Hand-over after the customer visit: flat-glass processing line

The customer cuts window and furniture glass. Four people now carry sheets from the racks to a hand-cutting table, and they want that to end. They need a line of three machines and an operator's console: a travelling loader with suction arms, a cutting table and a breakout table. We expect to sell 60 lines a year.

- Glass: up to 4800 x 2500 mm, 3 to 19 mm thick, 450 kg at most.
- Racks: on both sides of the line. Sheets lean back 5 degrees, with their lower edge 500 mm above the floor. As a pack empties, its front sheet moves from 1.8 to 2.2 m from the line's middle.
- The loader must reach racks 1.2 m along from its place at the cutter. More racks will follow later.
- One minute from reaching for a sheet to having it on the cutting table.
- Cutting at 120 m/min or more, pieces true to 0.5 mm.
- Working height 900 mm, as on their other tables.
- Floor: 20 x 7 m including all movement, no pits. Clear height is 3.5 m, and a sheet in motion must pass under it. Total mass below 8 t.
- Supply: 400 V three-phase, 22 kW, and air at 6 bar.
- A sheet on the arms must stay there for five minutes after a power failure or an emergency stop.
- The works will fence the loader and the cutter. People break out glass by hand while those two run, and heavy pieces must be stood up for them, up to a whole sheet.
- Dry hall, glass dust, two shifts.
- Works cost: below 60,000 euros a line.

# The design

**One sheet, two rows of racks**

The heaviest sheet weighs 450 x 9.81 = 4.4 kN and hangs nearly upright, so the cups hold it by friction. A 160 mm cup at -85 kPa pulls 1.7 kN. Eighteen give 30.8 kN, and at a friction of 0.44 that is 13.5 kN against sliding, three times the weight. Two cups an arm would give only twice. I take six arms of three cups. A short sheet covers fewer cups and may weigh only 25 kg for each.

Racks on both sides suggest one bank of arms on a turntable. But half a sheet is 2.4 m long and the packs start at 1.8 m, so it would hit them. I use two banks, the same parts turned by 180 degrees, on one carriage.

Each bank tips its sheet inward onto a roller deck. The deck has 18 shafts 300 mm apart with 90 mm wheels, and the arms lie down between the shafts. A cup then clears the wheels by 150 - 45 - 80 = 25 mm on each side. The two banks use different gaps, and every third gap is left for the cranks and lift motors. That matters because a flat sheet reaches across the other pivot, so the idle bank must first lie down below the tops of the wheels. The price is that only one bank works at a time.

The carriage slides 700 mm each way on the rail trolley. This one axis reaches into either pack and then brings the flat sheet, about 250 mm off the middle, into line with the cutter. Telescopic arms would need a drive on each bank and still leave the sheet off line.

**Laying 450 kg down gently**

With the bank flat, the sheet alone puts 4.4 kN x 1.4 m = 6.2 kN m on the pivot. A 2.2 kW, 200:1 gearmotor on the pivot gives about 3 kN m, so direct drive fails. Instead a 13 to 28 tooth triplex chain turns a 60 mm shaft with two 500 mm cranks, and 520 mm rods push the bank. When flat, the bank turns at 0.3 of the crank's speed, so the sheet asks only 1.9 kN m there. The worst point is mid-stroke. With the bank's own weight I estimate 3.8 kN m, still to be tested. The motor gives 15 N m x 431 x 0.82 = 5.3 kN m, and a stroke takes 8 s.

Each cup bar hangs on two driven levers and two idle links, all 175 mm long. Turning them by 30 degrees lifts the sheet 87 mm and draws it 23 mm off the pack. With the bank flat, 41 degrees brings the glass to within 1 mm of the wheels, and 60 degrees puts the cups 44 mm below it. Sheet and bars, about 510 kg, ask 510 x 9.81 x 0.175 = 876 N m. The 1.1 kW motor gives 1050. The bar is 50 x 50 x 3 tube. Its top cup stands 540 mm beyond the link. The sheet's middle lies above that of the cups, so this one carries about 390 N, not 245, and bends the bar by 26 MPa.

**Frames, and where accuracy is paid for**

At 60 lines a year no casting or press tool pays. Frames are sawn hollow section and laser-cut plate, nearly all in S235, drilled or tapped in jigs and welded. Shafts are plain C45 bar, most with milled keyseats and in bought bearing blocks. Covers are bent DC01 sheet. Hollow section also keeps the mass down.

The cost aim decides the sideways slide. Ball guides would need milled seats on two large frames. Combined rollers in mast channel need none, because a shim of 0.5 to 4 mm behind each roller takes up the welding scatter. Ball guides go only on the cutter, where twelve pads are milled from one datum after welding.

The trolley runs on 50 x 40 bar rails on levelling feet, so there is no pit, and further lengths can be added. A 14 kN wheel between feet 715 mm apart bends the rail by about 14,000 x 715 x 0.17 / 13,333 = 128 MPa. With a wedge under the front wheel's last place it is 135 at most, and S235 yields at 235. Each wheel stands 80 mm outside its bearing and would bow the 40 mm axle badly, so a third bearing holds its middle.

Travel has 1.5 kW and 2.8 kN. Starting some 3.5 t at 0.5 m/s² asks 1.75 kN. The slide has 3.6 kN, against well under 1 kN of rolling drag.

**Cutting**

Five belts rise 20 mm to carry the sheet in, then drop below the felt. Four air cylinders lift them with 10.8 kN. The heaviest sheet drags on the belt beams with 103 N m, and the drive gives 140. A 3 mm sheet sags between loader and table, so the table's first 100 mm ramps down by 10.

The bridge must be light. A 160 mm steel tube with a 6 mm wall weighs 29 kg/m; the aluminium extrusion weighs 21, and its T-slots take the head rails' nuts without 48 tapped holes. Two 1.5 kW servos on helical racks push with 1060 N, which gives about 170 kg an acceleration of 6 m/s². The head, about 17 kg, has 265 N. A laser sensor finds the sheet's edges, so the pattern is turned to suit the sheet and nobody has to square it. A 25 mm air piston presses the wheel.

**Breaking out beside people**

Beech laths on air cylinders rise under the scores, and five arms then stand the pieces up. A whole sheet arrives with its middle 1.34 m from their pivot, 70 mm beyond the arms' ends, so it must first be pushed across the table's air cushion toward the stop rollers on the arms' tails. With its middle at the arms' ends it puts 4.4 kN x 1.27 m = 5.6 kN m on the pivot. At the ram's 192 mm lever that is 29 kN, plus the arms' weight. Between its two bearings, this pull would bend a 90 x 90 x 6 torque tube by about 350 MPa, and S235 yields at 235. The tube is therefore 120 x 120 x 10 in S355. At the ram's full pull of 37 kN, ram, glass and arms put 22 kN m on it sideways and 6 downward. At a corner that makes 28,000,000 / 140,000 = 200 MPa, or about 207 together with 30 MPa of twist, and S355 yields at 355. An air cylinder at 6 bar would need a bore near 260 mm. An 80/40 hydraulic one at 100 bar pulls 37 kN, and its valve holds the load. At full pull the pivot bearing nearest the ram takes 26 kN sideways, a little more than the 24 kN that the clamping of its two M16 bolts holds, so a keeper is welded to the pad against its foot. But the bearing, a UCP210, is rated for only about 23 kN at rest: the power pack's pressure must be set lower, or a larger bearing drawn, before release. With a whole sheet at the rollers the ram pulls about 19 kN, and this bearing takes some 15. A whole sheet raised without the push would tip off the arms, so a switch at each stop roller blocks the ram's lift until the glass touches at least two of them. With three arms the rollers would be 1.3 m apart, and a piece with no side that long, up to 80 kg at 19 mm, would stay down. Five arms put them 0.65 m apart, two of them in slots of their own in the table's panels, which leaves only pieces under 0.65 m and 20 kg to be lifted by hand.

This table has its own contactor and safety relay, and works on when the fence gate opens.

**Cables, assembly, service**

Energy chains feed trolley, carriage, bridge and head. Vacuum hoses run inside the bank beams and arms. The rails are levelled first, then come the trolley, the carriage with its shims, the conveyor shafts, the banks and the cabinet. Sliding nuts enter the bridge beam before its end plates. Conveyor shafts come out with their bearing blocks, and the chain guards unscrew.

**Check against the brief**

- Glass: 450 kg met by calculation. The tool covers 5000 x 2600 mm.
- Racks: met. The banks lean out to 5 degrees, and the cups reach a lower edge from 1.65 to 2.35 m. Travel is 1.35 m on the first rails.
- One minute: the moves add up to about 37 s. Suction time is to be tested.
- Cutting speed: met, 150 m/min. Accuracy of 0.5 mm: to be tested.
- Working height: met, 900 mm.
- Floor: met, about 18.5 x 6.1 m with all movement, open cabinet doors included. Clear height: met. On the loader a lifted sheet's corner swings to 0.48 + 2.69 = 3.17 m, and on the breakout arms a whole sheet's top edge can reach 0.77 + 2.52 = 3.29 m.
- Mass: about 7 t by estimate, to be weighed.
- Supply: met, as the loader's axes move in turn. Tilt 2.2, pump 1.1, feed 0.75, belts 1.1, servos 3.75, blower 3 and power pack 1.5 make 13.4 kW, about 18 from the mains at an efficiency of 0.75, against 22 kW at 400 V. The air cylinders are sized for 6 bar.
- Holding for five minutes: valves that stay put without current, a check valve and a 7 l receiver are there for it. To be tested.
- Standing up a whole sheet: missed. Ram and tube carry it by calculation, and so do the bearings below the ram's full pull, but the operator must first push it 0.57 m over the air cushion to the arms' rollers. Whether a push by hand over the air cushion will do is a question for the customer.
- Standing up heavy pieces under 1.3 m: met down to 0.65 m, once they are pushed to the rollers. A smaller piece weighs 0.65 x 0.65 x 19 x 2.5 = 20 kg at most.
- Cost: not costed. Welded frames, shimmed rollers and two banks of the same parts serve it. The list of pieces has to be priced against the 60,000 euros before release.
- Dry hall, glass dust, two shifts: not shown yet. Fans and vacuum pump have filters, but the cups' friction on dusty glass is to be tested, and the life of bearings, chains and belts worked out.

The large tilt chains have no guard of their own and rely on the fence. This stays open until the works confirm that opening its gate stops the loader; otherwise covers have to be drawn.

**Open points**

The model that follows has no drive that brings a whole sheet to the stop rollers. If the customer won't have it pushed by hand, one has to be worked out, and the breakout table can't be released before that and the pivot bearing's overload at the ram's full pull are settled.

design.py (build123d, millimetres) builds the pieces and their assembly, and ends with product, the parts list, where each made piece names the folder of its shop programs. Part 1 of 7:

FILE: design.py
"""Flat-glass line: travelling double-sided suction loader, bridge cutting table, breakout table and console."""

import functools
import math
from collections import defaultdict
from contextlib import contextmanager

from build123d import *


# ---------------------------------------------------------------- materials, finishes, standards
STEEL, SHEET, SHAFT_STEEL, BRONZE, ALUMINIUM = "mild steel S235", "steel DC01", "steel C45", "phosphor bronze", "aluminium 6061-T6"
ORANGE, GREY, BLACK, TABLE_GREY = "#ff5420 paint", "#45474c paint", "#17171a paint", "#565c68 paint"
ZINC, SILVER, BLACK_RUBBER, BLACK_PLASTIC, LIGHT_PLASTIC = "zinc steel", "#cfd2d6 paint", "black rubber", "#1c1c1e plastic", "#e4e4e6 plastic"
EAST, WEST, NORTH, SOUTH, UP, DOWN = (1, 0, 0), (-1, 0, 0), (0, 1, 0), (0, -1, 0), (0, 0, 1), (0, 0, -1)
THREAD_PITCH = {4: 0.7, 5: 0.8, 6: 1, 8: 1.25, 10: 1.5, 12: 1.75, 16: 2, 18: 1, 20: 2.5, 22: 1.5, 24: 2}
FINE_THREADS = (18, 22, 24)  # inductive switches, panel units and rod ends; all others are coarse
CLEAR = {4: 4.5, 5: 5.5, 6: 6.6, 8: 9, 10: 11, 12: 13.5, 16: 17.5, 20: 22}  # ISO 273
COARSE_M6 = 7  # ISO 273 coarse, for the long rows of screws in racks and ducts
HEXAGONS = {6: (10, 4, 3.2), 8: (13, 5.3, 4), 10: (16, 6.4, 5), 12: (18, 7.5, 6), 16: (24, 10, 8), 20: (30, 12.5, 10), 24: (36, 15, 12)}  # across flats, head, thin nut
NUT_HEIGHTS, WASHER_THICK = {10: 8.4, 16: 14.8}, 1.6  # ISO 4032; ISO 7089, M6
RIVET_NUTS = {5: (7, 12), 6: (9, 15), 8: (11, 17), 10: (13, 20), 12: (16, 24)}  # hole, length
KEYS = {16: (5, 5, 3), 25: (8, 7, 4), 30: (8, 7, 4), 40: (12, 8, 5), 55: (16, 10, 6), 60: (18, 11, 7)}  # DIN 6885: width, height, depth in the shaft
SLIP = 0.08  # play of a bored hub on bright bar
CIRCLIPS = {20: (19, 1.2), 25: (23.9, 1.2)}  # DIN 471: groove, thickness
SHIM_RINGS = {20: (28, 1.5), 25: (35, 2)}  # DIN 988: outside, and the pack that takes up the scatter of a welded and painted stack
LEAD_IN = 1  # on the ends of shafts
EDGE_BREAK = 0.3  # all laser-cut metal edges are brushed so far, before bending, welding and coating; left undrawn
# UCP pillow blocks by bore: centre height, length, bolt pitch, width, foot, housing, ring width, bolt
PILLOWS = {25: (36.5, 140, 105, 38, 16, 68, 34, 10), 40: (49, 184, 137, 54, 19, 94, 56, 12),
           50: (57, 206, 159, 60, 22, 108, 62, 16), 60: (70, 241, 184, 70, 24, 136, 65, 16)}
CHAINS = {"06B": (9.525, 6.35, 4.1, 5.3, 13), "08B": (12.7, 8.5, 6, 7, 17), "20B": (31.75, 19, 13, 18, 114)}  # ISO 606: pitch, roller, half a plate's height, tooth width, width
CHAIN_ROWS = {"06B": [0], "08B": [0], "20B": [-36.45, 0, 36.45]}  # the tilt chain is triplex
GLASS_Z = 900
PAYLOAD, SHEET_W = 450, 1280  # kg, and the height of the sheet's middle above a bank's pivot


def chain_reach(chain, teeth, links, rise=0):
    """How far apart two shafts stand for a chain of so many links, square to their rise; rounded down for slack."""
    free, unequal = links - sum(teeth) / 2, (teeth[1] - teeth[0]) / 2 / math.pi
    centres = CHAINS[chain][0] / 4 * (free + math.sqrt(free ** 2 - 8 * unequal ** 2))
    return math.floor(math.sqrt(centres ** 2 - rise ** 2))


# ---------------------------------------------------------------- track
GAUGE = 2460
RAIL_WIDTH, RAIL_HEIGHT, RAIL_LENGTH, RAIL_START, RAIL_TOP = 50, 40, 5380, -370, 100
FEET_Y = [470 + 715 * k for k in range(7)]
FOOT_WIDTH, FOOT_THICK, SOLE_LENGTH, SLEEPER_LENGTH, STUD_X, STUD_LENGTH = 40, 15, 220, 150, 52, 80
SOLE_THICK, RAIL_STOP, CAM_TOP, CAM_WIDTH, WEDGE_LENGTH = 20, 40, 86, 70, 80
TRAVEL = (-1350, 20)  # on one length of rail; each further length adds its own

# ---------------------------------------------------------------- loader; y is measured from its middle
SHAFT_PITCH, SHAFTS = 300, 18
LOADER_Y = SHAFT_PITCH * (SHAFTS - 1) / 2
# trolley
WHEEL_D, WHEEL_FLANGE_D, WHEEL_WIDTH, GUIDE_GROOVE, FREE_GROOVE, WHEEL_HUB = 160, 180, 70, 51, 58, 16.8
AXLE_D, AXLE_Y, AXLE_LENGTH, AXLE_BLOCK_X, WHEEL_KEY, WHEEL_KEY_X = 40, 1465, 2490, 1150, 60, 1210
AXLE_Z = RAIL_TOP + WHEEL_D / 2
TROLLEY_TUBE, TROLLEY_Z = (80, 50, 6), AXLE_Z + PILLOWS[AXLE_D][0]
TRACK_Z = TROLLEY_Z + TROLLEY_TUBE[1]
BOGIE_Y, SIDE_MEMBER_LENGTH, RACK_Y = (1180, 1580), 2640, 1240
RACK_TUBE, RIBS_X, RIB_THICK = (80, 160, 5), (200, 600, 1070), 10
TRACK_HEIGHT, TRACK_FLANGE, TRACK_WALL, TRACK_LENGTH, TRACK_BACK = 100, 50, 10, 2660, 1492
APPROACH, ROLLER_X, ROLLER_D, TRACK_STOP = 700, 550, 79.6, 40
ROLLER_SHIM, ROLLER_PLAY = 2, 0.5  # behind each roller, picked from 0.5 to 4 thick to leave this play at the channel's web
ROLLER_Z = TRACK_Z + TRACK_HEIGHT / 2
RACK_LENGTH, RACK_SIZE, RACK_PITCH_LINE, PINION_R = 1560, 30, 27, 28.5  # module 3, 19 teeth
RACK_SCREWS = [-700, -235, 235, 700]
SLIDE_SHAFT_D, SLIDE_SHAFT_Z = 30, TRACK_Z + RACK_PITCH_LINE + PINION_R
TRAVEL_MOTOR_X, TRAVEL_PLATE, TORQUE_BUSH, TORQUE_PIN = 400, 12, 28, (130, 130)  # the pin lies behind and above the axle
# carriage
CROSS_TUBE, MAIN_TUBE, CROSS_Z, STRINGER_TUBE = (80, 100, 5), (80, 100, 8), 300, (60, 80, 4)
DECK_Z = CROSS_Z + CROSS_TUBE[1]
MAIN_Y, MAIN_LENGTH, CROSS_LENGTH, END_Y, STRINGER_LENGTH = 1380, 2580, 1730, 2585, 5250
ROWS_X = (-835, 0, 835)
PAD_THICK, PAD_WIDTH, BED_THICK, BED_WIDTH, BED_LENGTH, BEAM_PAD, KEEPER = 20, 66, 20, 340, 845, 12, 20
FLANGE_BOLT_X, FLANGE_THICK = 58.5, 13  # UCFL206
FLANGE_PLATE = (2 * FLANGE_BOLT_X + 36, 56)
SLIDE_SHAFT_END = MAIN_Y - MAIN_TUBE[0] / 2 - BEAM_PAD
SLIDE_MOTOR_Y, SLIDE_MOTOR_BOLTS, SLIDE_KEY, OUTPUT_KEY, PINION_PIN = 115, (90, 130), 100, 110, 30
UNIT_FOOT_HALF, UNIT_BOLTS = 32, [(x, y) for x in (-120, 120) for y in (400, 580)]
TILT_TAKE_UP, JACK_Z, JACK_GAP = 10, 16, 28  # each way; height of the jack bolts, and from their blocks to the gearmotor's feet
RECEIVER_X = -430
# conveyor
SHAFTS_Y = [SHAFT_PITCH * k - LOADER_Y for k in range(SHAFTS)]
SHAFT_D, SHAFT_LENGTH, ROLL_D = 25, 2090, 90
SHAFT_Z = GLASS_Z - ROLL_D / 2
ROLLS_X = (160, 440, 740, 1025)
POST_THICK, POST_TOP, POST_FOOT, POST_FLANGE, POST_Z = 5, 140, 80, 58, DECK_Z + 15
POST_X = STRINGER_TUBE[0] / 2 + POST_THICK
POST_HEIGHT = SHAFT_Z - PILLOWS[SHAFT_D][0] - POST_Z
DRIVEN_SHAFTS, MOTOR_SHAFT = range(5, 16), 15  # a chain runs from each of these to the next
CONVEYOR_TEETH, CHAIN_X, SPROCKET_HUB, SPROCKET_SCREW = 19, 66, 21.5, 15  # 82 links of 06B span a shaft pitch
SPROCKET_KEY, SPROCKET_KEY_SHIFT = 28, 7  # the key's middle lies so far from the teeth, toward the hub
GUARD_THICK, GUARD_WIDTH, GUARD_LENGTH, GUARD_TOP, GUARD_DROP, GUARD_CHAMFER, GUARD_SCREW = 1.5, 54, 400, 42, 45, 24, (125, -60)
FEED_MOTOR_HEIGHT, FEED_CHAIN_X, FEED_BED_THICK, FEED_LINKS = 90, 110, 10, 84
FEED_MOTOR_Z = DECK_Z + STRINGER_TUBE[1] + FEED_BED_THICK + FEED_MOTOR_HEIGHT
FEED_MOTOR_Y = SHAFTS_Y[MOTOR_SHAFT] - chain_reach("06B", [CONVEYOR_TEETH] * 2, FEED_LINKS, SHAFT_Z - FEED_MOTOR_Z)
FEED_MOTOR_BOLTS = [(x, y) for x in (175, 275) for y in (-80, 80)]
# bank: u outward from the pivot, w up along the arms
PIVOT_X, PIVOT_D, LEAN, TILT = 1180, 50, 1.5, (-3.5, 91.5)
PIVOT_Z = DECK_Z + PAD_THICK + PILLOWS[PIVOT_D][0]
ARMS_Y = [SHAFT_PITCH * (3 * k - 7) for k in range(6)]
BEAM_TUBE, BEAM_U, BEAM_W, LUG_THICK = (100, 100, 6), 80, 60, 20
ARM_WIDTH, ARM_SHEET, ARM_FOOT, ARM_TOP, ARM_FACE, ARM_TOP_U, ARM_KNEE = 80, 4, BEAM_W + BEAM_TUBE[1], 1290, 210, 150, 310
BEAM_ENDS = (ARMS_Y[0] - ARM_WIDTH / 2, ARMS_Y[-1] + ARM_WIDTH / 2)
LIFT_U, LIFT_W, LINK_W, LINK_LENGTH, LIFT, LIFT_SHAFT_D, LIFT_BUSH_D = 185, 245, 1250, 175, (0, 60), 40, 44
LEVER_THICK, LINK_THICK, PIN_D, BUSH_D, BUSH_FLANGE, SIDE_PLAY, SPRING_PIN_D, LEVER_R = 15, 8, 20, 25, 2, 0.1, 8, 35
ARM_PLAY, BAR_PLAY = 1, 0.5  # on each side of a welded arm, and of a cup bar
LIFT_BOSS_D, BUSH_PRESS = 60, 0.06
CHEEK_Y = ARM_WIDTH / 2 + BUSH_FLANGE + ARM_PLAY
BAR_TUBE, BAR_ENDS, BAR_MITRE, BAR_U = (50, 50, 3), (165, 1875), 45, LIFT_U + LINK_LENGTH
CUPS_W, CUP_D, CUP_DEPTH, PLUNGER_REACH, HOSE_D, HOSE_HOLE_W = (290, 980, 1790), 160, 42, 40, 10, 860
DUCT_TUBE, DUCT_LENGTH, DUCT_W, DUCT_SCREWS = (40, 40, 2), 2600, 100, (-1150, -150, 1150)
DUCT_ENTRY, DUCT_EXITS = 250, (-1060, -420, 1080)
VALVES_Y, VALVE_SCREW_Y, SENSOR_W, SENSOR_ARMS = (-1650, -550, 1250), 45, 1120, (2, 3)
LIFT_MOTOR_U, LIFT_MOTOR_BOLTS, LIFT_PAD_THICK = 150, [(u, y) for u in (125, 240) for y in (-88, 88)], 12
# tilt linkage
CRANK_X, CRANK_SHAFT_D, CRANK_Y, CRANK_BLOCKS_Y, CRANK_SHAFT_LENGTH = 640, 60, 920, (810, 1030), 2150
CRANK_Z = DECK_Z + PAD_THICK + PILLOWS[CRANK_SHAFT_D][0]
CRANK_LENGTH, ROD_LENGTH, HORN_U, HORN_W, FORK_GAP, FORK_THICK, ROD_PIN_D = 500, 520, 170, 655, 60, 15, 25
HUB_D, HUB_LENGTH, CRANK_KEY, ROD_D, ROD_END_REACH = 90, 154, 140, 50, 60
TILT_CHAIN_Y, TILT_TEETH, TILT_LINKS, TILT_MOTOR_Z, TILT_OUTPUT_D = 705, (13, 28), 42, 440, 55  # the chain runs 8 clear of a lowered arm and of the cross beam
BED_X = CRANK_X - chain_reach("20B", TILT_TEETH, TILT_LINKS, CRANK_Z - TILT_MOTOR_Z)
CHAIN_BLOCK_Y, CRANK_BEARER_X = 2 * TILT_CHAIN_Y - CRANK_BLOCKS_Y[0], 520  # the chain pulls midway between two bearings
LOCKING_D, LOCKING_LENGTH = 90, 64
REST_ARMS, REST_POST, REST_BUFFER = (1, 4), 50, (40, 25)
FLAG_REACH, FLAG_THICK, FLAG_GAP, CRANK_SWITCH_Y = 50, 5, 3, CRANK_SHAFT_LENGTH / 2 + 35
# cabinet: y from its back, which hangs on the carriage's end
CABINET_HALF, CABINET_FRONT, CABINET_SIDE, CABINET_DEPTH, CABINET_SHEET = 800, 625, 100, 200, 2
CABINET_BOTTOM, CABINET_KNEE, CABINET_TOP, CABINET_Y = 340, 450, 815, -END_Y - CROSS_TUBE[0] / 2
CABINET_POST, PLATE_X, PLATE_Z, PLATE_SIZE, PLATE_BOLTS_Z = (60, 60, 4), 320, 575, (540, 430, 6), (0, 200)
PLATE_BOLT_X = 55
CABINET_SHELF = (960, 32)  # width, lip
CABINET_SHELF_SCREWS = [(x, y) for x in (-440, 440) for y in (-40, -160)]
SLOTS, SLOT_SCREW, UNIT_FOOT = [(x, z) for z in (105, -105) for x in (-220, -110, 0, 110, 220)], 80, 3
DOOR_X, DOOR_SHEET, DOOR_FLANGE, DOOR_GAP, DOOR_PIVOT, DOOR_SWING = (2, 622), 1.5, 20, 0.5, (612, -189), 99
DOOR_Z = (CABINET_BOTTOM + CABINET_SHEET + DOOR_GAP, CABINET_TOP - CABINET_SHEET - DOOR_GAP)
FAN_AT, FAN_SIZE, FAN_HOLE, FAN_SCREW, BUTTON_HOLE = (308, 505), 165, 136, 75, 22.5
BUTTONS_X, BUTTON_Z, MAIN_SWITCH_X, LOCK_AT, TOWER_AT = (-425, -305, -185), 715, 308, (36, 570), (-630, -110)
DOOR_EARTH, CABINET_EARTH_Z, FRAME_EARTH_X, LEG_EARTH_Z, EARTH_LUG = (470, 650), 700, 100, 200, 4
DOOR_CLIP = (DOOR_PIVOT[0] - 70, PLATE_Z + 28)
HOSE_GROMMET, LEAD_GROMMET, SMALL_ENTRY_D, ENTRY_D = 16, 28, 40, 80  # holes for grommets
# energy chains
CHAIN_HEIGHT, CHAIN_WIDTH, CHAIN_STRAND, CHAIN_BLACK, BRACKET_THICK = 36, 60, 26, "#2a2620 plastic", 6
CHAIN_RISE = 219  # from lower to upper run: a bend of 7.8 diameters for the mains cable; the floor chain gives it 7.5
SLIDE_CHAIN_Y, SLIDE_CHAIN_X, SLIDE_CHAIN_TOP = -1545, (640, 1000, 1230), 358  # bend, fixed end, moving end
SLIDE_CHAIN_Z = (SLIDE_CHAIN_TOP - CHAIN_RISE, SLIDE_CHAIN_TOP)
TROLLEY_EARTH = (SLIDE_CHAIN_X[1] + 8, -TRACK_BACK - 13, SLIDE_CHAIN_Z[0])
SLIDE_CHAIN_RISE, TOW_Y, TOW_THICK = 90, -720, 12  # the floor chain's loop runs between the front and the rear cranks
FLOOR_CHAIN_X, FLOOR_CHAIN_Y, FLOOR_CHAIN_Z = 620, (2000, 300, LOADER_Y + TOW_Y), (SOLE_THICK, TROLLEY_Z)

# ---------------------------------------------------------------- tables
FELT_THICK, PANEL_THICK, FRAME_TUBE, LEG_FOOT_Z, LEG_PLATE = 3, 22, (100, 100, 4), 110, 20
PANEL_Z = GLASS_Z - FELT_THICK - PANEL_THICK
PANEL_SINK, LATH_SINK = 13.6, 17.6  # ISO 10642 M6 heads, flush under the felt and 2 below the laths' faces
AIR_CYLINDER_HEIGHT, AIR_CYLINDER_EARS, AIR_CYLINDER_SCREW, AIR_PORT, AIR_VALVE_SCREW, BREAKOUT_VALVES_X = 130, 115, 25, 46, 85, -450
# cutting table; y is measured from its middle
CUTTER_Y, CUTTER_LENGTH, BELT_PITCH, BELT_SLOT = 8280, 5520, 510, 44
BELTS_X, STRIPS_X = [BELT_PITCH * k for k in range(-2, 3)], [BELT_PITCH * (k + 0.5) for k in range(-3, 3)]
CUTTER_PANEL = (BELT_PITCH - BELT_SLOT, CUTTER_LENGTH / 3)
CUTTER_PANELS_Y, PANEL_SCREW_Y = [CUTTER_PANEL[1] * k for k in (-1, 0, 1)], 600
RAMP_LENGTH, RAMP_DROP = 100, 10  # at the infeed, where the edge of a 3 mm sheet arrives 4 low
SHEET_SENSOR_X, SHEET_SENSOR_Y, SHEET_SENSOR_D = 1150, 750 - CUTTER_LENGTH / 2, 28
BEARER_TUBE, BEARER_LENGTH, GUIDE_TUBE, GUIDE_FACE, GUIDE_BEAM_LENGTH = (100, 150, 4), 5040, (100, 150, 5), 1500, 5500
BEARER_Z = PANEL_Z - BEARER_TUBE[1]
CUTTER_CROSS_Z = BEARER_Z - FRAME_TUBE[1]
CUTTER_CROSS_Y, LEG_ROW_Y, CUTTER_LEGS_X = (-2450, -1600, 0, 1600, 2450), 1600, (-1245, -255, 255, 1245)
PULLEY_D, PULLEY_WIDTH, PULLEY_HUB, PULLEY_Y, BELT_WIDTH, BELT_THICK, BELT_LIFT, BELT_SHAFT_LENGTH = 150, 40, 20, 2705, 32, 3, 20, 2250
BELT_PROUD = 5  # above the felt, when raised
PULLEY_Z = GLASS_Z + BELT_PROUD - BELT_LIFT - BELT_THICK - PULLEY_D / 2
BELT_BEAM_TUBE, TIE_TUBE, TIE_LENGTH, END_TIE_Y, TIE_Y, TIE_Z, BELT_BLOCKS_X = (40, 80, 3), (60, 60, 4), 2280, 2590, 1700, 640, (-920, -410, 100, 610, 1068)
BELT_BEAM_Z = PULLEY_Z + PULLEY_D / 2 - BELT_BEAM_TUBE[1]
BELT_CYLINDER_X, BELT_TEETH, BELT_LINKS, BELT_TAKE_UP = 765, 17, 42, 25
BELT_CHAIN_X = BELT_BLOCKS_X[-1] + 41  # close beside its bearing, the chain's 3 kN bend the shaft by 80 MPa
BELT_MOTOR_Z, BELT_MOTOR_BOLTS = PULLEY_Z - chain_reach("08B", [BELT_TEETH] * 2, BELT_LINKS), [(y, z) for y in (-48, 48) for z in (-48, 48)]
BELT_KEY_X = BELT_CHAIN_X - SPROCKET_KEY_SHIFT
# bridge; y is measured from the middle of its beam
BRIDGE_Y, BRIDGE_TRAVEL, BRIDGE_BEAM, BRIDGE_Z, BRIDGE_BOLT = 2000, (-4500, 500), 160, 945, 62
BRIDGE_SHIM = 2  # at each end of the beam, picked from 1 to 3 thick to suit the rails' gauge
GUIDES = {25: (23, 22, 48, 84, 40, (35, 35), 6), 20: (20, 17.5, 44, 77.5, 30, (36, 32), 5)}  # HGH-CA: rail width and height; block width, length and top; screws along and across, screw
GUIDE_Z, GUIDE_BLOCK_Y, FINE_RACK, BRIDGE_RACK_Z, MESH_TAKE_UP, PINION_HOLE = 840, 110, 22, 740, 2, 60
FINE_MODULE, FINE_TEETH, FINE_HELIX = 2, 24, 19.53
FINE_PINION_R = round(FINE_MODULE * FINE_TEETH / 2 / math.cos(math.radians(FINE_HELIX)), 2)
GUIDE_PAD, GUIDE_SEAT, GUIDE_PADS, RAIL_SCREW_PITCH = (1800, 35, 12), 10, 3, 120  # a screw in every second hole of a rail
BRIDGE_RAIL_LENGTH = GUIDE_PADS * GUIDE_PAD[0]  # the blocks stay on it while the buffers give 48
BRIDGE_RAIL_SCREWS = [RAIL_SCREW_PITCH * k for k in range(-22, 23)]
BRIDGE_RACK_SCREWS, GUIDE_ROWS_Z = BRIDGE_RAIL_SCREWS[::2], (GUIDE_Z, BRIDGE_RACK_Z + GUIDES[25][0] / 2)
BUFFER, BUFFER_Z, GUIDE_STOP, STOP_BAR, STRIKER, STRIKER_Y, STRIKER_SCREW = (36, 44, 80), 789, 32, 45, (50, 40, 30), 105, 12
BRIDGE_PINION_Z, END_PLATE_X, END_PLATE_THICK = BRIDGE_RACK_Z + FINE_RACK + FINE_PINION_R, GUIDE_FACE + GUIDES[25][4], 20
BRIDGE_CHAIN_X, BRIDGE_CHAIN_Y, BRIDGE_CHAIN_Z, BRIDGE_TOW_Y, HOOD_ENTRY = 1440, (2150, -150), (400, 560), -120, (100, -170)
HOOD_SHEET, HOOD_LENGTH, HOOD_SCREW_Y, SERVO_BOLTS = 1.5, 440, 170, [(y, z) for y in (-62, 62) for z in (-36, 36)]
HOOD = [(0, 722), (190, 722), (225, 760), (225, 1030), (100, 1195), (0, 1195)]  # outward from the end plate's inner face, and height
HEAD_X, HEAD_REACH, HEAD_RAILS_Z, HEAD_BLOCK_X, HEAD_PINION_Y, HEAD_PLATE_THICK, HEAD_WIDTH = 245, 1300, (980, 1070), 80, 20, 15, 256
HEAD_RAIL_LENGTH, HEAD_RAIL_SCREWS = 2 * (HEAD_REACH + HEAD_BLOCK_X + 70), [RAIL_SCREW_PITCH * (k + 0.5) for k in range(-12, 12)]
T_SLOT, SLOT_NUT = (6, 2, 11, 7.5), (20, 10, 4)  # under each head rail: mouth, lip, width, depth; a nut's length, width, height
HEAD_RACK_SCREWS = [2 * RAIL_SCREW_PITCH * (k + 0.5) for k in range(-6, 6)]
EDGE_FINDER_X, EDGE_FINDER_Z = -42, (975, 1015)
HEAD_PLATE_Y, HEAD_DECK_Z, HEAD_SERVO_BOLTS = BRIDGE_BEAM / 2 + GUIDES[20][4], 1135, [(x, y) for x in (-52, 52) for y in (-28, 28)]
HEAD_HOOD = [(215, 950), (215, 1330), (175, 1375), (-72, 1375), (-102, 1345), (-102, 1150)]  # y and height
HEAD_CHAIN_Y, HEAD_CHAIN_X, HEAD_CHAIN_TOP = -65, (-660, 40), 1245
HEAD_EXIT = (HEAD_CHAIN_X[1] + 70, -62)
HEAD_LUG_X, HEAD_LUG_SCREW = -60, 20  # the chain ends inside the hood: at the head's left limit 47 of its upper run are left
TOOL_STROKE, TOOL_Z, TOOL_BODY, TOOL_HEIGHT, TOOL_BORE, TOOL_ROD, TOOL_GUIDE, TOOL_SCREW_X, PISTON_HEIGHT = 28, 980, 50, 110, 25, 12, 25, 18, 18
CAP_SEAL_D, CAP_SEAL_DEPTH = 30, 1.6
# breakout table; x and y are measured from its middle
BREAKOUT_AT, BREAKOUT_HALF, SLOT_PITCH, CROSS_SLOT, LONG_SLOT_X, LONG_SLOT = (75, 13720), 1310, 1300, 110, 145, 42
SLOTS_Y, PANEL_ROWS_Y = [SLOT_PITCH * k for k in (-1, 0, 1)], [SLOT_PITCH * (k + 0.5) for k in range(-2, 2)]
WIDE_PANEL, NARROW_PANEL = (-BREAKOUT_HALF, LONG_SLOT_X - LONG_SLOT / 2), (LONG_SLOT_X + LONG_SLOT / 2, BREAKOUT_HALF)
PLENUM_TUBE, PLENUM_Y, PLENUM_INSET, AIR_HOLE_D, AIR_HOLES = (50, 200, 3), 350, 22, 4, 4
PLENUM_Z = PANEL_Z - PLENUM_TUBE[1]
SPINE_Z, SPINES_X, SPINE_LENGTH = PLENUM_Z - FRAME_TUBE[1], (-800, -100, 400, 1100), 4900
BREAKOUT_CROSS_Z, BREAKOUT_CROSS_Y, BREAKOUT_LEG_X = SPINE_Z - FRAME_TUBE[1], (-2400, -SLOT_PITCH, SLOT_PITCH, 2400), 1150
BREAK_TUBE, RISER_TUBE, LATH, BREAK_STROKE, CROSS_BAR_Y, LATH_SCREWS = (30, 60, 3), (30, 100, 3), (28, 30), 20, 30, (-1200, -400, 300, 1200)
TIP_PIVOT, TIP_ANGLE, TIP_MOST, TIP_TUBE, TIP_TUBE_LENGTH, TIP_ARM_Y = (-1415, 770), 46, 85, (120, 120, 10), 2880, -20  # an arm has 10 of room on each side
TIP_ARM_TUBE, TIP_ARM, TIP_TAIL_TUBE, TIP_TAIL = (50, 50, 5), (-100, 1270), (40, 40, 4), (-530, -100)
ARM_FACING, TAIL_FACING, EDGE_ROLLER_X = 15, 20, TIP_TAIL[0] + 30  # both facings end in one plane, 5 below the felt
TIP_ROWS_Y, STUB_COLLAR, EDGE_SWITCH_SCREW, EDGE_SWITCH_THICK = PANEL_ROWS_Y[1:3], 10, 15, 30  # two arms pass through the middle panels
TIP_ARMS_Y = [y + TIP_ARM_Y for y in sorted([*SLOTS_Y, *TIP_ROWS_Y])]
ARM_SLOT = (-BREAKOUT_HALF - 20, TIP_PIVOT[0] + TIP_ARM[1] + 25), (TIP_ARM_Y - 35, TIP_ARM_Y + 35)  # in a panel, open at the table's edge
STATIONS = [(1, -SLOT_PITCH), (1, SLOT_PITCH), (-1, BREAKOUT_CROSS_Y[-1]), (-1, BREAKOUT_CROSS_Y[0])]  # side and place, under the top's edge
STATION_Z, STATION_BOX, STATION_PLATE, STATION_SCREW, STATION_PITCH, PEDALS_X, PEDALS_Y = 685, (70, 180, 60), 6, 98, 42, 1170, (-650, 650)
RAM_Y, RAM_LEVER, RAM_LEVER_ANGLE, RAM_ANCHOR = 650, 220, -130, (-330, 370)
RAM_EYE_WIDTH = FORK_GAP - 2  # 1 of room on each side, in forks that are welded and painted
SPIGOT = (50, 3, 50)  # diameter, wall, length
PACK_Y, PACK_BOLTS = 1850, [(x, y) for x in (-110, 110) for y in (-170, 170)]

# ---------------------------------------------------------------- console; x and y are measured from its middle
CONSOLE_AT, CONSOLE_HALF, CONSOLE_FRONT, CONSOLE_DEPTH, CONSOLE_SIDE, CONSOLE_SHEET = (2830, 9770), 700, 365, 640, 100, 2
PLINTH_TUBE, PLINTH_Z, CONSOLE_FLOOR_THICK, CONSOLE_TOP = (60, 60, 4), 100, 4, 650
CONSOLE_FLOOR = PLINTH_Z + PLINTH_TUBE[1] + CONSOLE_FLOOR_THICK
CONSOLE_COVER_SCREWS = [(x, z) for x in (-CONSOLE_FRONT + 32, CONSOLE_FRONT - 32) for z in (220, 590)]
DESK, DESK_WIDTH, MONITOR_Y, MONITOR_BOLT_X = [(110, 0), (110, 120), (20, 120), (-130, 60), (-130, 0)], 900, 190, 70


# ---------------------------------------------------------------- list of pieces
pieces = {}


def piece(**facts):
    """Enters the piece of a make_ function in the list of pieces."""
    def enter(make):
        folder = make.__name__.removeprefix("make_")
        words = folder.capitalize().split("_")
        name = " ".join(word.upper() if word[1:].isdigit() else word for word in words)
        pieces[name] = facts if "bought" in facts else {"folder": folder, **facts}
        return functools.cache(make)
    return enter


def made(finish=GREY, material=STEEL, **facts):
    return piece(material=material, finish=finish, **facts)


def bought(name, finish=None, grams=None, **facts):
    return piece(bought=name, **{key: value for key, value in dict(finish=finish, grams=grams, **facts).items() if value})


def tapped(d, mouths, way, depth, male=False):
    """The threads of a bought unit."""
    return [{"male": male, "d": d, "pitch": THREAD_PITCH[d], "from": list(at), "to": [a + depth * w for a, w in zip(at, way)]} for at in mouths]


# ---------------------------------------------------------------- features, used inside BuildPart
def span(size):
    return size if isinstance(size, tuple) else (-size / 2, size / 2)


def facing(at, way):
    return Plane(origin=at, z_dir=way)


def polar(radius, angle, centre=(0, 0)):
    return centre[0] + radius * math.cos(math.radians(angle)), centre[1] + radius * math.sin(math.radians(angle))


def grid(xs, ys, zs):
    return [(x, y, z) for x in xs for y in ys for z in zs]


def both(size):
    return -size, size


def spaced(count, pitch):
    return [pitch * (k - (count - 1) / 2) for k in range(count)]


def block(x, y, z, corner=0, mode=Mode.ADD):
    """A box; each size is a width about the origin, or (from, to). The corners along z may be round."""
    (x0, x1), (y0, y1), (z0, z1) = span(x), span(y), span(z)
    with BuildSketch(Plane.XY.offset(z0)) as sketch:
        with Locations(((x0 + x1) / 2, (y0 + y1) / 2)):
            RectangleRounded(x1 - x0, y1 - y0, corner) if corner else Rectangle(x1 - x0, y1 - y0)
    extrude(sketch.sketch, amount=z1 - z0, mode=mode)


def slab(outline, thick, plane=Plane.XY, corner=0, mode=Mode.ADD):
    """An outline of straight edges, extruded from 0 to thick or over (from, to)."""
    z0, z1 = thick if isinstance(thick, tuple) else (0, thick)
    with BuildSketch(plane.offset(z0)) as sketch:
        Polygon(*outline, align=None)
        if corner:
            fillet(sketch.vertices(), corner)
    extrude(sketch.sketch, amount=z1 - z0, dir=plane.z_dir, mode=mode)


def lobes(a, ra, b, rb, thick, plane=Plane.XY, mode=Mode.ADD):
    """Two circles joined by their tangents: a lever, a link, the run of a chain."""
    z0, z1 = thick if isinstance(thick, tuple) else (0, thick)
    along = math.degrees(math.atan2(b[1] - a[1], b[0] - a[0]))
    wrap = math.degrees(math.acos((ra - rb) / math.dist(a, b)))
    a1, b1, b2, a2 = polar(ra, along + wrap, a), polar(rb, along + wrap, b), polar(rb, along - wrap, b), polar(ra, along - wrap, a)
    with BuildSketch(plane.offset(z0)) as sketch:
        with BuildLine():
            Line(a1, b1)
            ThreePointArc(b1, polar(rb, along, b), b2)
            Line(b2, a2)
            ThreePointArc(a2, polar(-ra, along, a), a1)
        make_face()
    extrude(sketch.sketch, amount=z1 - z0, dir=plane.z_dir, mode=mode)


def rods(d, feet, way, length, mode=Mode.ADD):
    with Locations(*[facing(at, way).location for at in feet]):
        Cylinder(d / 2, length, align=(Align.CENTER, Align.CENTER, Align.MIN), mode=mode)


def holes(d, mouths, way, depth):
    rods(d, mouths, way, depth, Mode.SUBTRACT)


def pierce(d, spots, thick):
    """Holes through a plate that lies on z = 0."""
    holes(d, [(x, y, 0) for x, y, *_ in spots], UP, thick)


def turned(profile, at=(0, 0, 0), way=UP, mode=Mode.ADD, lead_in=0):
    """A profile of (radius, height), revolved about an axis; lead_in chamfers the edges of both end faces."""
    frame, ends = facing(at, way), (min(z for _, z in profile), max(z for _, z in profile))
    with BuildSketch(Plane(origin=at, x_dir=frame.x_dir, z_dir=-frame.y_dir)) as sketch:
        Polygon(*profile, align=None)
        if lead_in:
            chamfer([corner for corner in sketch.vertices() if corner.X > 1e-6 and any(abs(corner.Y - z) < 1e-6 for z in ends)], lead_in)
    revolve(sketch.sketch, Axis(at, way), mode=mode)


def ring(bore, d, z, edge=0):
    """The profile of a plain bush or disc."""
    z0, z1 = span(z)
    rim = [(d / 2 - edge, z0), (d / 2, z0 + edge), (d / 2, z1 - edge), (d / 2 - edge, z1)] if edge else [(d / 2, z0), (d / 2, z1)]
    return [(bore / 2, z0), *rim, (bore / 2, z1)]


def tube(section, length):
    """Hollow section (width, height, wall) along x, lying on z = 0."""
    width, height, wall = section
    x0, x1 = span(length)
    with BuildSketch(Plane.YZ.offset(x0)) as sketch:
        with Locations((0, height / 2)):
            RectangleRounded(width, height, 1.5 * wall)
            RectangleRounded(width - 2 * wall, height - 2 * wall, wall / 2, mode=Mode.SUBTRACT)
    extrude(sketch.sketch, amount=x1 - x0)


def folded(path, thick, width, plane=Plane.XY):
    """Bent sheet: its outer face follows the path, which turns left at each bend; the inner radius is one thickness."""
    z0, z1 = span(width)
    ways = [(Vector(b) - Vector(a)).normalized() for a, b in zip(path, path[1:])]
    lefts = [Vector(-way.Y, way.X) for way in ways]
    mitres = [lefts[0], *((a + b) / (1 + a.dot(b)) for a, b in zip(lefts, lefts[1:])), lefts[-1]]
    inner = [Vector(at) + mitre * thick for at, mitre in zip(path, mitres)]
    with BuildSketch(plane.offset(z0)) as sketch:
        with BuildLine():
            FilletPolyline(*path, radius=2 * thick)
            FilletPolyline(*inner, radius=thick)
            Line(path[0], inner[0])
            Line(path[-1], inner[-1])
        make_face()
    extrude(sketch.sketch, amount=z1 - z0, dir=plane.z_dir)


def hexagon(across, z, mode=Mode.ADD):
    z0, z1 = span(z)
    with BuildSketch(Plane.XY.offset(z0)) as sketch:
        RegularPolygon(across / 2, 6, major_radius=False)
    extrude(sketch.sketch, amount=z1 - z0, mode=mode)


def motor(d, length, at, way, box=None):
    """An induction motor: flange, ribbed frame, and the cowl over its fan and any brake or encoder; box is the side of its terminal box."""
    r, frame = d / 2, facing(at, way)
    turned([(0, 0), (r, 0), (r, 14), (r - 10, 14), (r - 10, 0.58 * length), (r, 0.58 * length), (r, length - 12), (r - 12, length), (0, length)], at, way)
    with BuildSketch(frame.offset(14)) as ribs:
        with PolarLocations(r - 7, 12, start_angle=15):
            Rectangle(12, 4)
    extrude(ribs.sketch, amount=0.58 * length - 14)
    if box:
        with BuildSketch(Plane(origin=Vector(at) + Vector(way) * 0.3 * length, x_dir=way, z_dir=box)) as lid:
            RectangleRounded(0.3 * length, 0.5 * d, 6)
        extrude(lid.sketch, amount=r + 28)


def keyway(d, y, twin=False):
    """DIN 6885: the groove in a hub whose bore lies along z, on the +x side; its twin lies opposite."""
    width, height, depth = KEYS[d]
    floor = d / 2 + height - depth + 0.3
    block((-floor * twin, floor), width, y, mode=Mode.SUBTRACT)


# ---------------------------------------------------------------- placing, joining, order of assembly
places, bodies, joins, joints, loops, couples, stops, drives, cables, springs, mounted = defaultdict(list), {"floor": []}, [], [], [], [], [], [], [], [], []
order, followers, chains = [], [], {}
open_steps = [order]


def rounded(vector):
    return [round(value, 4) + 0.0 for value in vector]


def lay(at, x=EAST, z=UP):
    """A place, by where the piece's origin goes and where its x and z point."""
    return Plane(origin=at, x_dir=x, z_dir=z).location


def along_y(x, y, z):
    return lay((x, y, z), NORTH)


def upright(x, y, z):
    return lay((x, y, z), UP, EAST)


def minus(way):
    return tuple(-value for value in way)


class Rig:
    """A frame of reference on one moving body: places copies, and notes their joins and their steps of assembly."""

    def __init__(self, body, frame=Location()):
        self.body, self.frame = body, frame
        bodies.setdefault(body, [])

    def on(self, body=None, at=Location()):
        return Rig(body or self.body, self.frame * at)

    def point(self, at):
        return rounded((self.frame * Pos(*at)).position)

    def way(self, way):
        return rounded((self.frame * Pos(*way)).position - self.frame.position)

    def place(self, name, at=Location(), **joined):
        places[name].append(self.frame * (at if isinstance(at, Location) else Pos(*at)))
        copy = f"{name}-{len(places[name])}"
        bodies[self.body].append(copy)
        for how, others in joined.items():
            join(copy, others, how)
        return copy

    def step(self, copies, way=UP, travel=None):
        """way is a direction, a list of straight moves from the place outward, or a word for what is wound in place."""
        if isinstance(way, str):
            how = {"in_place": way}
        elif isinstance(way, list):
            how = {"path": [self.way(move) for move in way]}
        else:
            how = {"from": self.way(way), "travel": travel or 150}
        open_steps[-1].append({"put": list(copies), **how})
        return copies

    def put(self, name, at=Location(), way=UP, travel=None, **joined):
        return self.step([self.place(name, at, **joined)], way, travel)[0]

    def put_all(self, name, ats, way=UP, travel=None, **joined):
        return self.step([self.place(name, at, **joined) for at in ats], way, travel)

    def screws(self, name, seats, way=UP):
        """Screws or nuts that bear at the seats, and come from way."""
        length = name.rpartition("x")[2]
        return self.put_all(name, [facing(at, way).location for at in seats], way, int(length) + 2 if length.isdigit() else 80)

    def rivet_nuts(self, d, mouths, way, tube):
        """Threads for a thin wall. tube is a copy, or a piece, whose nearest copy then takes each nut."""
        def nearest(at):
            spots = [Plane(place).to_local_coords(Vector(self.point(at))) for place in places[tube]]
            spot = min(spots, key=lambda spot: (round(math.hypot(spot.Y, spot.Z)), abs(spot.X)))
            return f"{tube}-{spots.index(spot) + 1}"

        self.step([self.place(f"Rivet nut M{d}", facing(at, way).location, crimp=nearest(at) if tube in places else tube) for at in mouths], way, 30)

    def grommets(self, name, mouths, way, wall):
        self.put_all(name, [facing(at, way).location for at in mouths], way, 15, press=wall)

    def earth(self, at, way, metal):
        self.put("Earth stud", facing(at, way).location, way, 20, weld=metal)

    @contextmanager
    def group(self, name, way=UP, travel=None, swing=None):
        """What is built aside, and then brought in as one; swing is the place and angle of a last turn about the vertical."""
        open_steps.append([])
        yield
        steps = open_steps.pop()
        open_steps[-1].append({"group": name, "steps": steps})
        self.step(["@" + name], way, travel)
        if swing:
            open_steps[-1][-1]["turn"] = {"at": self.point(swing[0]), "axis": self.way(UP), "angle": swing[1]}

    def joint(self, name, kind, moves, at, axis, limits=None, **facts):
        joints.append({"name": name, "type": kind, "on": self.body, "moves": moves.body, "at": self.point(at), "axis": self.way(axis), **({"range": list(limits)} if limits else {}), **facts})

    def loop(self, other, at, axis):
        loops.append({"between": [self.body, other.body], "at": self.point(at), "axis": self.way(axis)})

    def through(self, *points):
        return [[self.body, self.point(at)] for at in points]

    def route(self, *corners, bend=60):
        """A cable's way on this body: straight runs, with each corner rounded."""
        corners = [Vector(at) for at in corners]
        points = [corners[0]]
        for before, corner, after in zip(corners, corners[1:], corners[2:]):
            a, b = (corner + (end - corner) * min(bend / (end - corner).length, 0.45) for end in (before, after))
            points += [a, (a + b + corner * 2) / 4, b]
        return self.through(*points, corners[-1])


def join(copy, others, how):
    joins.extend([copy, other, how] for other in ([others] if isinstance(others, str) else others))


def stop(joint, at, *between):
    stops.append({"joint": joint, "at": at, "between": list(between)})


def drive(joint, by, rated, peak, speed, brake=False):
    drives.append({"joint": joint, "by": list(by), "rated": rated, "peak": peak, "speed": speed, "brake": brake})


def cable(d, *stretches, finish=BLACK_RUBBER):
    cables.append({"d": d, "finish": finish, "through": [point for stretch in stretches for point in stretch]})


# ================================================================ standard parts
STANDARDS = {"Bolt": "ISO4017", "Cap screw": "ISO4762", "Button screw": "ISO7380", "Countersunk screw": "ISO10642", "Set screw": "ISO4026", "Stud": "ROD",
             "Nut": "ISO4032", "Thin nut": "ISO4035", "Lock nut": "ISO7040", "Washer": "ISO7089"}


def shank(d, z0, z1):
    return [(0, z0), (d / 2 - 0.6, z0), (d / 2, z0 + 0.6), (d / 2, z1)]


@functools.cache
def make_bolt(d, length):
    with BuildPart() as bolt:
        turned([*shank(d, -length, 0), (0, 0)])
        hexagon(HEXAGONS[d][0], (0, HEXAGONS[d][1]))
    return bolt.part


@functools.cache
def make_cap_screw(d, length):
    head = {4: 7, 5: 8.5, 6: 10, 8: 13, 10: 16, 12: 18}[d] / 2
    with BuildPart() as screw:
        turned([*shank(d, -length, 0), (head, 0), (head, d), (0, d)])
        hexagon(round(0.8 * d), (0.45 * d, d), Mode.SUBTRACT)
    return screw.part


@functools.cache
def make_button_screw(d, length):
    head, height = {5: (4.75, 2.75), 6: (5.25, 3.3)}[d]
    with BuildPart() as screw:
        turned([*shank(d, -length, 0), (head, 0), (head, 0.5), (0.4 * d + 0.5, height), (0, height)])
        hexagon(d - 2, (0.8, height), Mode.SUBTRACT)
    return screw.part


@functools.cache
def make_countersunk_screw(d, length):
    with BuildPart() as screw:
        turned([*shank(d, -length, -0.62 * d), (1.12 * d, 0), (0, 0)])
        hexagon(d - 2, (-0.44 * d, 0), Mode.SUBTRACT)
    return screw.part


@functools.cache
def make_set_screw(d, length):
    with BuildPart() as screw:
        turned([*shank(d, -length, 0), (0, 0)])
        hexagon(d / 2, (-0.45 * d, 0), Mode.SUBTRACT)
    return screw.part


@functools.cache
def make_stud(d, length):
    with BuildPart() as stud:
        turned([*shank(d, -length, 0), (0, 0)])
    return stud.part


@functools.cache
def make_thin_nut(d):
    with BuildPart() as nut:
        hexagon(HEXAGONS[d][0], (0, HEXAGONS[d][2]))
        pierce(d, [(0, 0)], HEXAGONS[d][2])
    return nut.part


@functools.cache
def make_nut(d):
    with BuildPart() as nut:
        hexagon(HEXAGONS[d][0], (0, NUT_HEIGHTS[d]))
        pierce(d, [(0, 0)], NUT_HEIGHTS[d])
    return nut.part


@functools.cache
def make_lock_nut(d):
    with BuildPart() as nut:
        add(make_nut(d))
        turned(ring(d, 1.3 * d, (NUT_HEIGHTS[d], NUT_HEIGHTS[d] + 3)))
    return nut.part


@functools.cache
def make_washer(d):
    with BuildPart() as washer:
        turned(ring(d + 0.4, 2 * d, (0, WASHER_THICK)))
    return washer.part


def rivet_nut(d):
    hole, length = RIVET_NUTS[d]
    with BuildPart() as nut:
        turned(ring(d, hole + 0.04, (-length, 0)))
    return nut.part


def rivet_nut_sold(d):
    return bought(f"rivet nut M{d}, knurled, flush head", ZINC, threads=tapped(d, [(0, 0, 0)], DOWN, RIVET_NUTS[d][1]))


@rivet_nut_sold(5)
def make_rivet_nut_m5():
    return rivet_nut(5)


@rivet_nut_sold(6)
def make_rivet_nut_m6():
    return rivet_nut(6)


@rivet_nut_sold(8)
def make_rivet_nut_m8():
    return rivet_nut(8)


@rivet_nut_sold(10)
def make_rivet_nut_m10():
    return rivet_nut(10)


@rivet_nut_sold(12)
def make_rivet_nut_m12():
    return rivet_nut(12)


@bought("weld stud M6 on a flange, with earth lug, toothed washer and nut", ZINC, material=STEEL)
def make_earth_stud():
    with BuildPart() as stud:
        turned([(0, 0), (9, 0), (9, 2), (6.5, 2), (6.5, 5), (3, 5), (3, 13), (0, 13)])
        hexagon(10, (5, 10))
    return stud.part


def pillow_block(bore, insert=True):
    """Shaft along y through the origin; the foot is below it."""
    height, length, pitch, width, foot, housing, collar, bolt = PILLOWS[bore]
    with BuildPart() as unit:
        block(length, width, (-height, foot - height), corner=0.3 * width)
        rods(housing, [(0, -0.34 * width, 0)], NORTH, 0.68 * width)
        slab([(-0.36 * pitch, foot - height), (0.36 * pitch, foot - height), (0.48 * housing, 0), (-0.48 * housing, 0)], span(0.6 * width), Plane.XZ)
        if insert:
            rods(1.4 * bore, [(0, -collar / 2, 0)], NORTH, collar)
        holes(bore + 0.04 if insert else 1.4 * bore + 0.04, [(0, -collar / 2, 0)], NORTH, collar)
        for x in both(pitch / 2):  # slots, by which chains and belts are set
            lobes((x - 3, 0), CLEAR[bolt] / 2, (x + 3, 0), CLEAR[bolt] / 2, (-height, 0), mode=Mode.SUBTRACT)
    return unit.part


def pillow_bolts(bore):
    """Where a pillow block's bolts bear."""
    height, _, pitch, _, foot, *_ = PILLOWS[bore]
    return grid(both(pitch / 2), [0], [foot - height])


@bought("pillow block bearing UCP205", SILVER, 750)
def make_small_pillow_block():
    return pillow_block(25)


LOCATING_BLOCK = "pillow block bearing UCP205 with locking collar"


@bought(LOCATING_BLOCK, SILVER, 620)
def make_locating_pillow_block():
    return pillow_block(25, insert=False)


@bought(LOCATING_BLOCK, "steel", 130, threads=tapped(6, [(-19.5, 0, 19)], EAST, 7))
def make_locating_ring():
    bore, seat, collar, half = 12.5, 17.5, 19.5, 0.34 * PILLOWS[25][3] + 0.05
    with BuildPart() as inner:
        turned([(bore, -17), (collar, -17), (collar, -half), (seat, -half), (seat, half), (collar, half), (collar, 25), (bore, 25)])
        holes(6, [(0, 0, 19)], WEST, collar)
    return inner.part


def locate_shaft(rig, shaft, x, way):
    """The bearing that holds a shaft along x endwise; the others only carry it."""
    inner = shaft.on(at=lay((x, 0, 0), DOWN, WEST))
    rig.step([rig.place("Locating pillow block", along_y(x, 0, 0)), inner.place("Locating ring")], way, 1200)
    inner.screws("Set screw M6x6", [(-SHAFT_D / 2 - 6, 0, 19)], WEST)


@bought("pillow block bearing UCP208", GREY, 1900)
def make_axle_pillow_block():
    return pillow_block(40)


@bought("pillow block bearing UCP210", GREY, 2700)
def make_pivot_pillow_block():
    return pillow_block(50)


@bought("pillow block bearing UCP212", GREY, 4900)
def make_crank_pillow_block():
    return pillow_block(60)


@bought("flange bearing UCFL206", GREY, 900)
def make_flange_bearing():
    with BuildPart() as unit:
        for x in both(FLANGE_BOLT_X):
            lobes((0, 0), 34, (x, 0), 15, FLANGE_THICK)
        turned([(0, 0), (33, 0), (33, 30), (22, 30), (22, 40), (0, 40)])
        pierce(30.04, [(0, 0)], 40)
        pierce(CLEAR[12], grid(both(FLANGE_BOLT_X), [0], [0]), FLANGE_THICK)
    return unit.part


def keyseat(d, length, at=0, z=0, mode=Mode.SUBTRACT, proud=20):
    """DIN 6885 A, in the top of a shaft that lies along x with its axis at height z."""
    width, _, depth = KEYS[d]
    with BuildSketch(Plane.XY.offset(z + d / 2 - depth)) as sketch:
        with Locations((at, 0)):
            SlotOverall(length, width)
    extrude(sketch.sketch, amount=proud, mode=mode)


def key(d, length):
    with BuildPart() as bar:
        keyseat(d, length, mode=Mode.ADD, proud=KEYS[d][1])
    return bar.part


@bought("parallel key DIN 6885 A 12x8x60", "steel")
def make_wheel_key():
    return key(AXLE_D, WHEEL_KEY)


@bought("parallel key DIN 6885 A 18x11x140", "steel")
def make_crank_key():
    return key(CRANK_SHAFT_D, CRANK_KEY)


@bought("parallel key DIN 6885 A 8x7x28", "steel")
def make_sprocket_key():
    return key(SHAFT_D, SPROCKET_KEY)


@bought("parallel key DIN 6885 A 12x8x110", "steel")
def make_output_key():
    return key(AXLE_D, OUTPUT_KEY)


@bought("parallel key DIN 6885 A 8x7x100", "steel")
def make_slide_key():
    return key(SLIDE_SHAFT_D, SLIDE_KEY)


def circlip(d):
    groove, thick = CIRCLIPS[d]
    with BuildPart() as clip:
        turned(ring(groove, d + 6, (0, thick)))
        block((0, d), 3, (0, thick), mode=Mode.SUBTRACT)
    return clip.part


@bought("circlip DIN 471 20x1.2", "blackened steel")
def make_link_circlip():
    return circlip(20)


@bought("circlip DIN 471 25x1.2", "blackened steel")
def make_rod_circlip():
    return circlip(25)


def shim_rings(d):
    outside, pack = SHIM_RINGS[d]
    with BuildPart() as rings:
        turned(ring(d + 0.1, outside, (0, pack)))
    return rings.part


@bought("shim rings DIN 988 20x28, packed to suit", "steel")
def make_link_shim():
    return shim_rings(20)


@bought("shim rings DIN 988 25x35, packed to suit", "steel")
def make_rod_shim():
    return shim_rings(25)


def pitch_radius(chain, teeth):
    return CHAINS[chain][0] / 2 / math.sin(math.pi / teeth)


def toothed_rim(chain, teeth):
    """A sprocket's body and its rows of teeth, centred on z = 0."""
    _, roller, plate, tooth, width = CHAINS[chain]
    r = pitch_radius(chain, teeth)
    for z in CHAIN_ROWS[chain]:
        turned(ring(0, 2 * (r + 0.7 * plate), (z - tooth / 2, z + tooth / 2)))
    turned(ring(0, 2 * (r - plate), width))
    holes(1.15 * roller, [(*polar(r, 360 * k / teeth), -width / 2) for k in range(teeth)], UP, width)


def sprocket(chain, teeth, bore, hub_d, hub_end, screw, screw_z):
    """Teeth on z = 0, hub toward +z, with its keyway on the +x side and a set screw opposite."""
    width = CHAINS[chain][4]
    with BuildPart() as wheel:
        toothed_rim(chain, teeth)
        rods(hub_d, [(0, 0, 0)], UP, hub_end)
        holes(bore, [(0, 0, -width / 2)], UP, hub_end + width)
        holes(screw, [(0, 0, screw_z)], WEST, pitch_radius(chain, teeth))
        keyway(bore, (-width, hub_end))
    return wheel.part


def chain_loop(chain, teeth, centres):
    """A closed roller chain round sprockets at the origin and on +x; its rollers are left undrawn"""
    _, _, plate, tooth, width = CHAINS[chain]
    a, b = (pitch_radius(chain, count) for count in teeth)
    with BuildPart() as loop:
        lobes((0, 0), a + plate, (centres, 0), b + plate, span(width))
        lobes((0, 0), a - plate, (centres, 0), b - plate, span(width), mode=Mode.SUBTRACT)
        for z in CHAIN_ROWS[chain]:
            lobes((0, 0), a + 0.8 * plate, (centres, 0), b + 0.8 * plate, (z - (tooth + 1) / 2, z + (tooth + 1) / 2), mode=Mode.SUBTRACT)
    return loop.part


def hollow_output(bore, length):
    """A gearmotor's hollow shaft along z, with its keyway on the +x side."""
    r, end = bore / 2, length / 2
    with BuildPart() as sleeve:
        turned([(r, -end - 5), (r + 12, -end - 5), (r + 12, -end), (r + 8, -end), (r + 8, end), (r + 12, end), (r + 12, end + 5), (r, end + 5)])
        keyway(bore, length + 10)
    return sleeve.part


def spring_pin(d, length):
    with BuildPart() as pin:
        turned(ring(0.6 * d, d + 0.04, length, 0.6))
    return pin.part


@bought("spring pin ISO 8752 8x50", "blackened steel")
def make_pinion_pin():
    return spring_pin(SPRING_PIN_D, 50)

def output_shaft(d, inside, length, key_length):
    """A gearmotor's solid shaft with its key on the +x side: along z from its shoulder in the case, with the case's face at z = 0."""
    width, height, depth = KEYS[d]
    with BuildPart() as shaft:
        turned([(0, -inside), (d / 2 + 6, -inside), (d / 2 + 6, 10 - inside), (d / 2, 10 - inside), (d / 2, length), (0, length)])
        block((0, d / 2 + height - depth), width, (length - 2 - key_length, length - 2))
    return shaft.part


def output_room(d, inside, at, way):
    turned([(0, -inside - 0.1), (d / 2 + 6.1, -inside - 0.1), (d / 2 + 6.1, 10.1 - inside), (d / 2 + 0.05, 10.1 - inside), (d / 2 + 0.05, 0), (0, 0)], at, way, Mode.SUBTRACT)


def bar_stock(d, length, lead_in=LEAD_IN):
    """Bright round bar along x; it is drawn to h9 and fitted bare, so bought H7 hubs slip on. A shaft in colour is painted once it is in place."""
    turned(ring(0, d, length, lead_in), way=EAST)


def headed_pin(d, stack):
    """Head under z = 0, circlip groove beyond the stack and its shim rings."""
    r, groove, grip = (d - 0.05) / 2, CIRCLIPS[d][0] / 2, stack + SHIM_RINGS[d][1]
    with BuildPart() as pin:
        turned([(0, -4), (d / 2 + 4, -4), (d / 2 + 4, 0), (r, 0), (r, grip), (groove, grip), (groove, grip + 1.3), (r, grip + 1.3), (r, grip + 5), (0, grip + 5)], lead_in=1)
    return pin.part


def on_edge(x, y, z, thick):
    """A plate that stands across y, centred there: its x stays x, and its y points up."""
    return lay((x, y + thick / 2, z), EAST, SOUTH)


def bolt_pillow(rig, at, bore, bolt):
    rig.on(at=at).screws(bolt, pillow_bolts(bore))


def pin_through(rig, pin, clip, at, grip, way=NORTH):
    """A headed pin, centred on at and pushed in along way, its shim rings and its circlip."""
    shim, d = ("Rod shim", ROD_PIN_D) if pin == "Rod pin" else ("Link shim", PIN_D)
    head = Vector(at) - Vector(way) * grip / 2
    copy = rig.put(pin, facing(head, way).location, minus(way), grip + 15)
    rig.put(shim, facing(head + Vector(way) * grip, way).location, way, 15)
    rig.put(clip, facing(head + Vector(way) * (grip + SHIM_RINGS[d][1] + 0.05), way).location, way, 15, snap=copy)
    return copy


def fit_jack(rig, d, length, mouth, way, reach):
    """A jack bolt and its lock nut in the thread at mouth; its head pushes on what stands reach away along way."""
    with rig.group(f"jack M{d} {len(places[f'Bolt M{d}x{length}']) + 1}", way, length):
        rig.screws(f"Bolt M{d}x{length}", [Vector(mouth) + Vector(way) * (reach - HEXAGONS[d][1])], way)
        rig.screws(f"Thin nut M{d}", [Vector(mouth) + Vector(way) * HEXAGONS[d][2]], minus(way))


# ================================================================ track
@made(BLACK)
def make_rail():
    with BuildPart() as rail:
        block((0, RAIL_LENGTH), RAIL_WIDTH, (0, RAIL_HEIGHT))
    return rail.part


@made(BLACK, threads=tapped(16, grid(both(STUD_X), [0], [0]), UP, SOLE_THICK))
def make_rail_sole():
    with BuildPart() as sole:
        block(SOLE_LENGTH, FOOT_WIDTH, (0, SOLE_THICK), corner=3)
        pierce(16, grid(both(STUD_X), [0], [0]), SOLE_THICK)
        pierce(CLEAR[12], grid(both(SOLE_LENGTH / 2 - 20), [0], [0]), SOLE_THICK)  # M12 floor anchors
    return sole.part


@made(BLACK)
def make_rail_sleeper():
    with BuildPart() as sleeper:
        block(SLEEPER_LENGTH, FOOT_WIDTH, (0, FOOT_THICK), corner=3)
        pierce(CLEAR[16], grid(both(STUD_X), [0], [0]), FOOT_THICK)
    return sleeper.part


@bought("levelling wedge 50 x 80, 55 to 65 high, 40 kN, with anchor lug", BLACK, 1700)
def make_rail_wedge():
    """Under the front wheel's last place, until a further length of rail is laid: a wheel's 14 kN then bend the rail by 135 MPa at most"""
    half, top = WEDGE_LENGTH / 2, RAIL_TOP - RAIL_HEIGHT
    with BuildPart() as wedge:
        block(RAIL_WIDTH, (-half, half + 35), (0, 12), corner=3)
        block(RAIL_WIDTH - 6, WEDGE_LENGTH - 10, (12, top - 12))
        block(RAIL_WIDTH, WEDGE_LENGTH, (top - 12, top), corner=3)
        rods(18, [(0, 0, top / 2)], SOUTH, half + 4)
        pierce(CLEAR[12], [(0, half + 18)], 12)
    return wedge.part


@made(BLACK)
def make_rail_stop():
    with BuildPart() as buffer:
        block(RAIL_STOP, RAIL_STOP, (0, RAIL_STOP))
    return buffer.part


@made(BLACK)
def make_dock_cam():
    """Beside a rail: a ramp of 20 degrees lifts a travel switch as the loader docks"""
    with BuildPart() as ramp:
        folded([(35, CAM_TOP), (-40, CAM_TOP), polar(35, 200, (-40, CAM_TOP))], BRACKET_THICK, CAM_WIDTH, Plane.YZ)
    return ramp.part


def lay_track():
    """Two rails on levelling feet; the left rail is the right one turned end for end."""
    floor, stop_blocks, cams = Rig("floor"), [], []
    under = RAIL_TOP - RAIL_HEIGHT
    reach = AXLE_Y + math.sqrt((WHEEL_D / 2) ** 2 - (WHEEL_D / 2 - RAIL_STOP) ** 2) + RAIL_STOP / 2
    for side in (-1, 1):
        line = floor.on(at=Pos(0, RAIL_START + RAIL_LENGTH / 2) * Rot(0, 0, 90 - 90 * side) * Pos(GAUGE / 2, -RAIL_LENGTH / 2))
        mounted.extend(line.put_all("Rail sole", grid([0], FEET_Y, [0])))
        mounted.append(floor.put("Rail wedge", (side * GAUGE / 2, LOADER_Y - AXLE_Y + TRAVEL[0], 0)))
        line.screws(f"Stud M16x{STUD_LENGTH}", grid(both(STUD_X), FEET_Y, [STUD_LENGTH]))
        line.screws("Nut M16", grid(both(STUD_X), FEET_Y, [under - FOOT_THICK - NUT_HEIGHTS[16]]))
        with line.group(f"rail {side:+}"):
            rail = line.put("Rail", along_y(0, 0, under))
            line.put_all("Rail sleeper", grid([0], FEET_Y, [under - FOOT_THICK]), DOWN, weld=rail)
            stop_blocks = floor.put_all("Rail stop", [(side * GAUGE / 2, LOADER_Y + end + way * reach, RAIL_TOP) for end, way in zip(TRAVEL, (-1, 1))], weld=rail)
            cams.append(floor.put("Dock cam", (side * (GAUGE + RAIL_WIDTH + CAM_WIDTH) / 2, LOADER_Y - AXLE_Y, 0), (side, 0, 0), weld=rail))
        line.screws("Nut M16", grid(both(STUD_X), FEET_Y, [under]))
    return stop_blocks, cams


# ================================================================ trolley
@made(GREY, "structural steel S355")
def make_track_channel():
    with BuildPart() as channel:
        block(TRACK_LENGTH, TRACK_HEIGHT, (0, TRACK_FLANGE))
        block(TRACK_LENGTH, TRACK_HEIGHT - 2 * TRACK_WALL, (TRACK_WALL, TRACK_FLANGE), mode=Mode.SUBTRACT)
        pierce(CLEAR[12], grid(both(TRACK_STOP_X), both(TRACK_STOP_BOLT), [0]), TRACK_WALL)
    return channel.part


TRACK_STOP_X, TRACK_STOP_BOLT, TRACK_STOP_THICK = ROLLER_X + APPROACH + ROLLER_D / 2 + TRACK_STOP / 2, 20, 25


@made()
def make_track_stop():
    with BuildPart() as buffer:
        block(TRACK_STOP, 75, (0, TRACK_STOP_THICK))
        pierce(12, grid([0], both(TRACK_STOP_BOLT), [0]), TRACK_STOP_THICK)
    return buffer.part
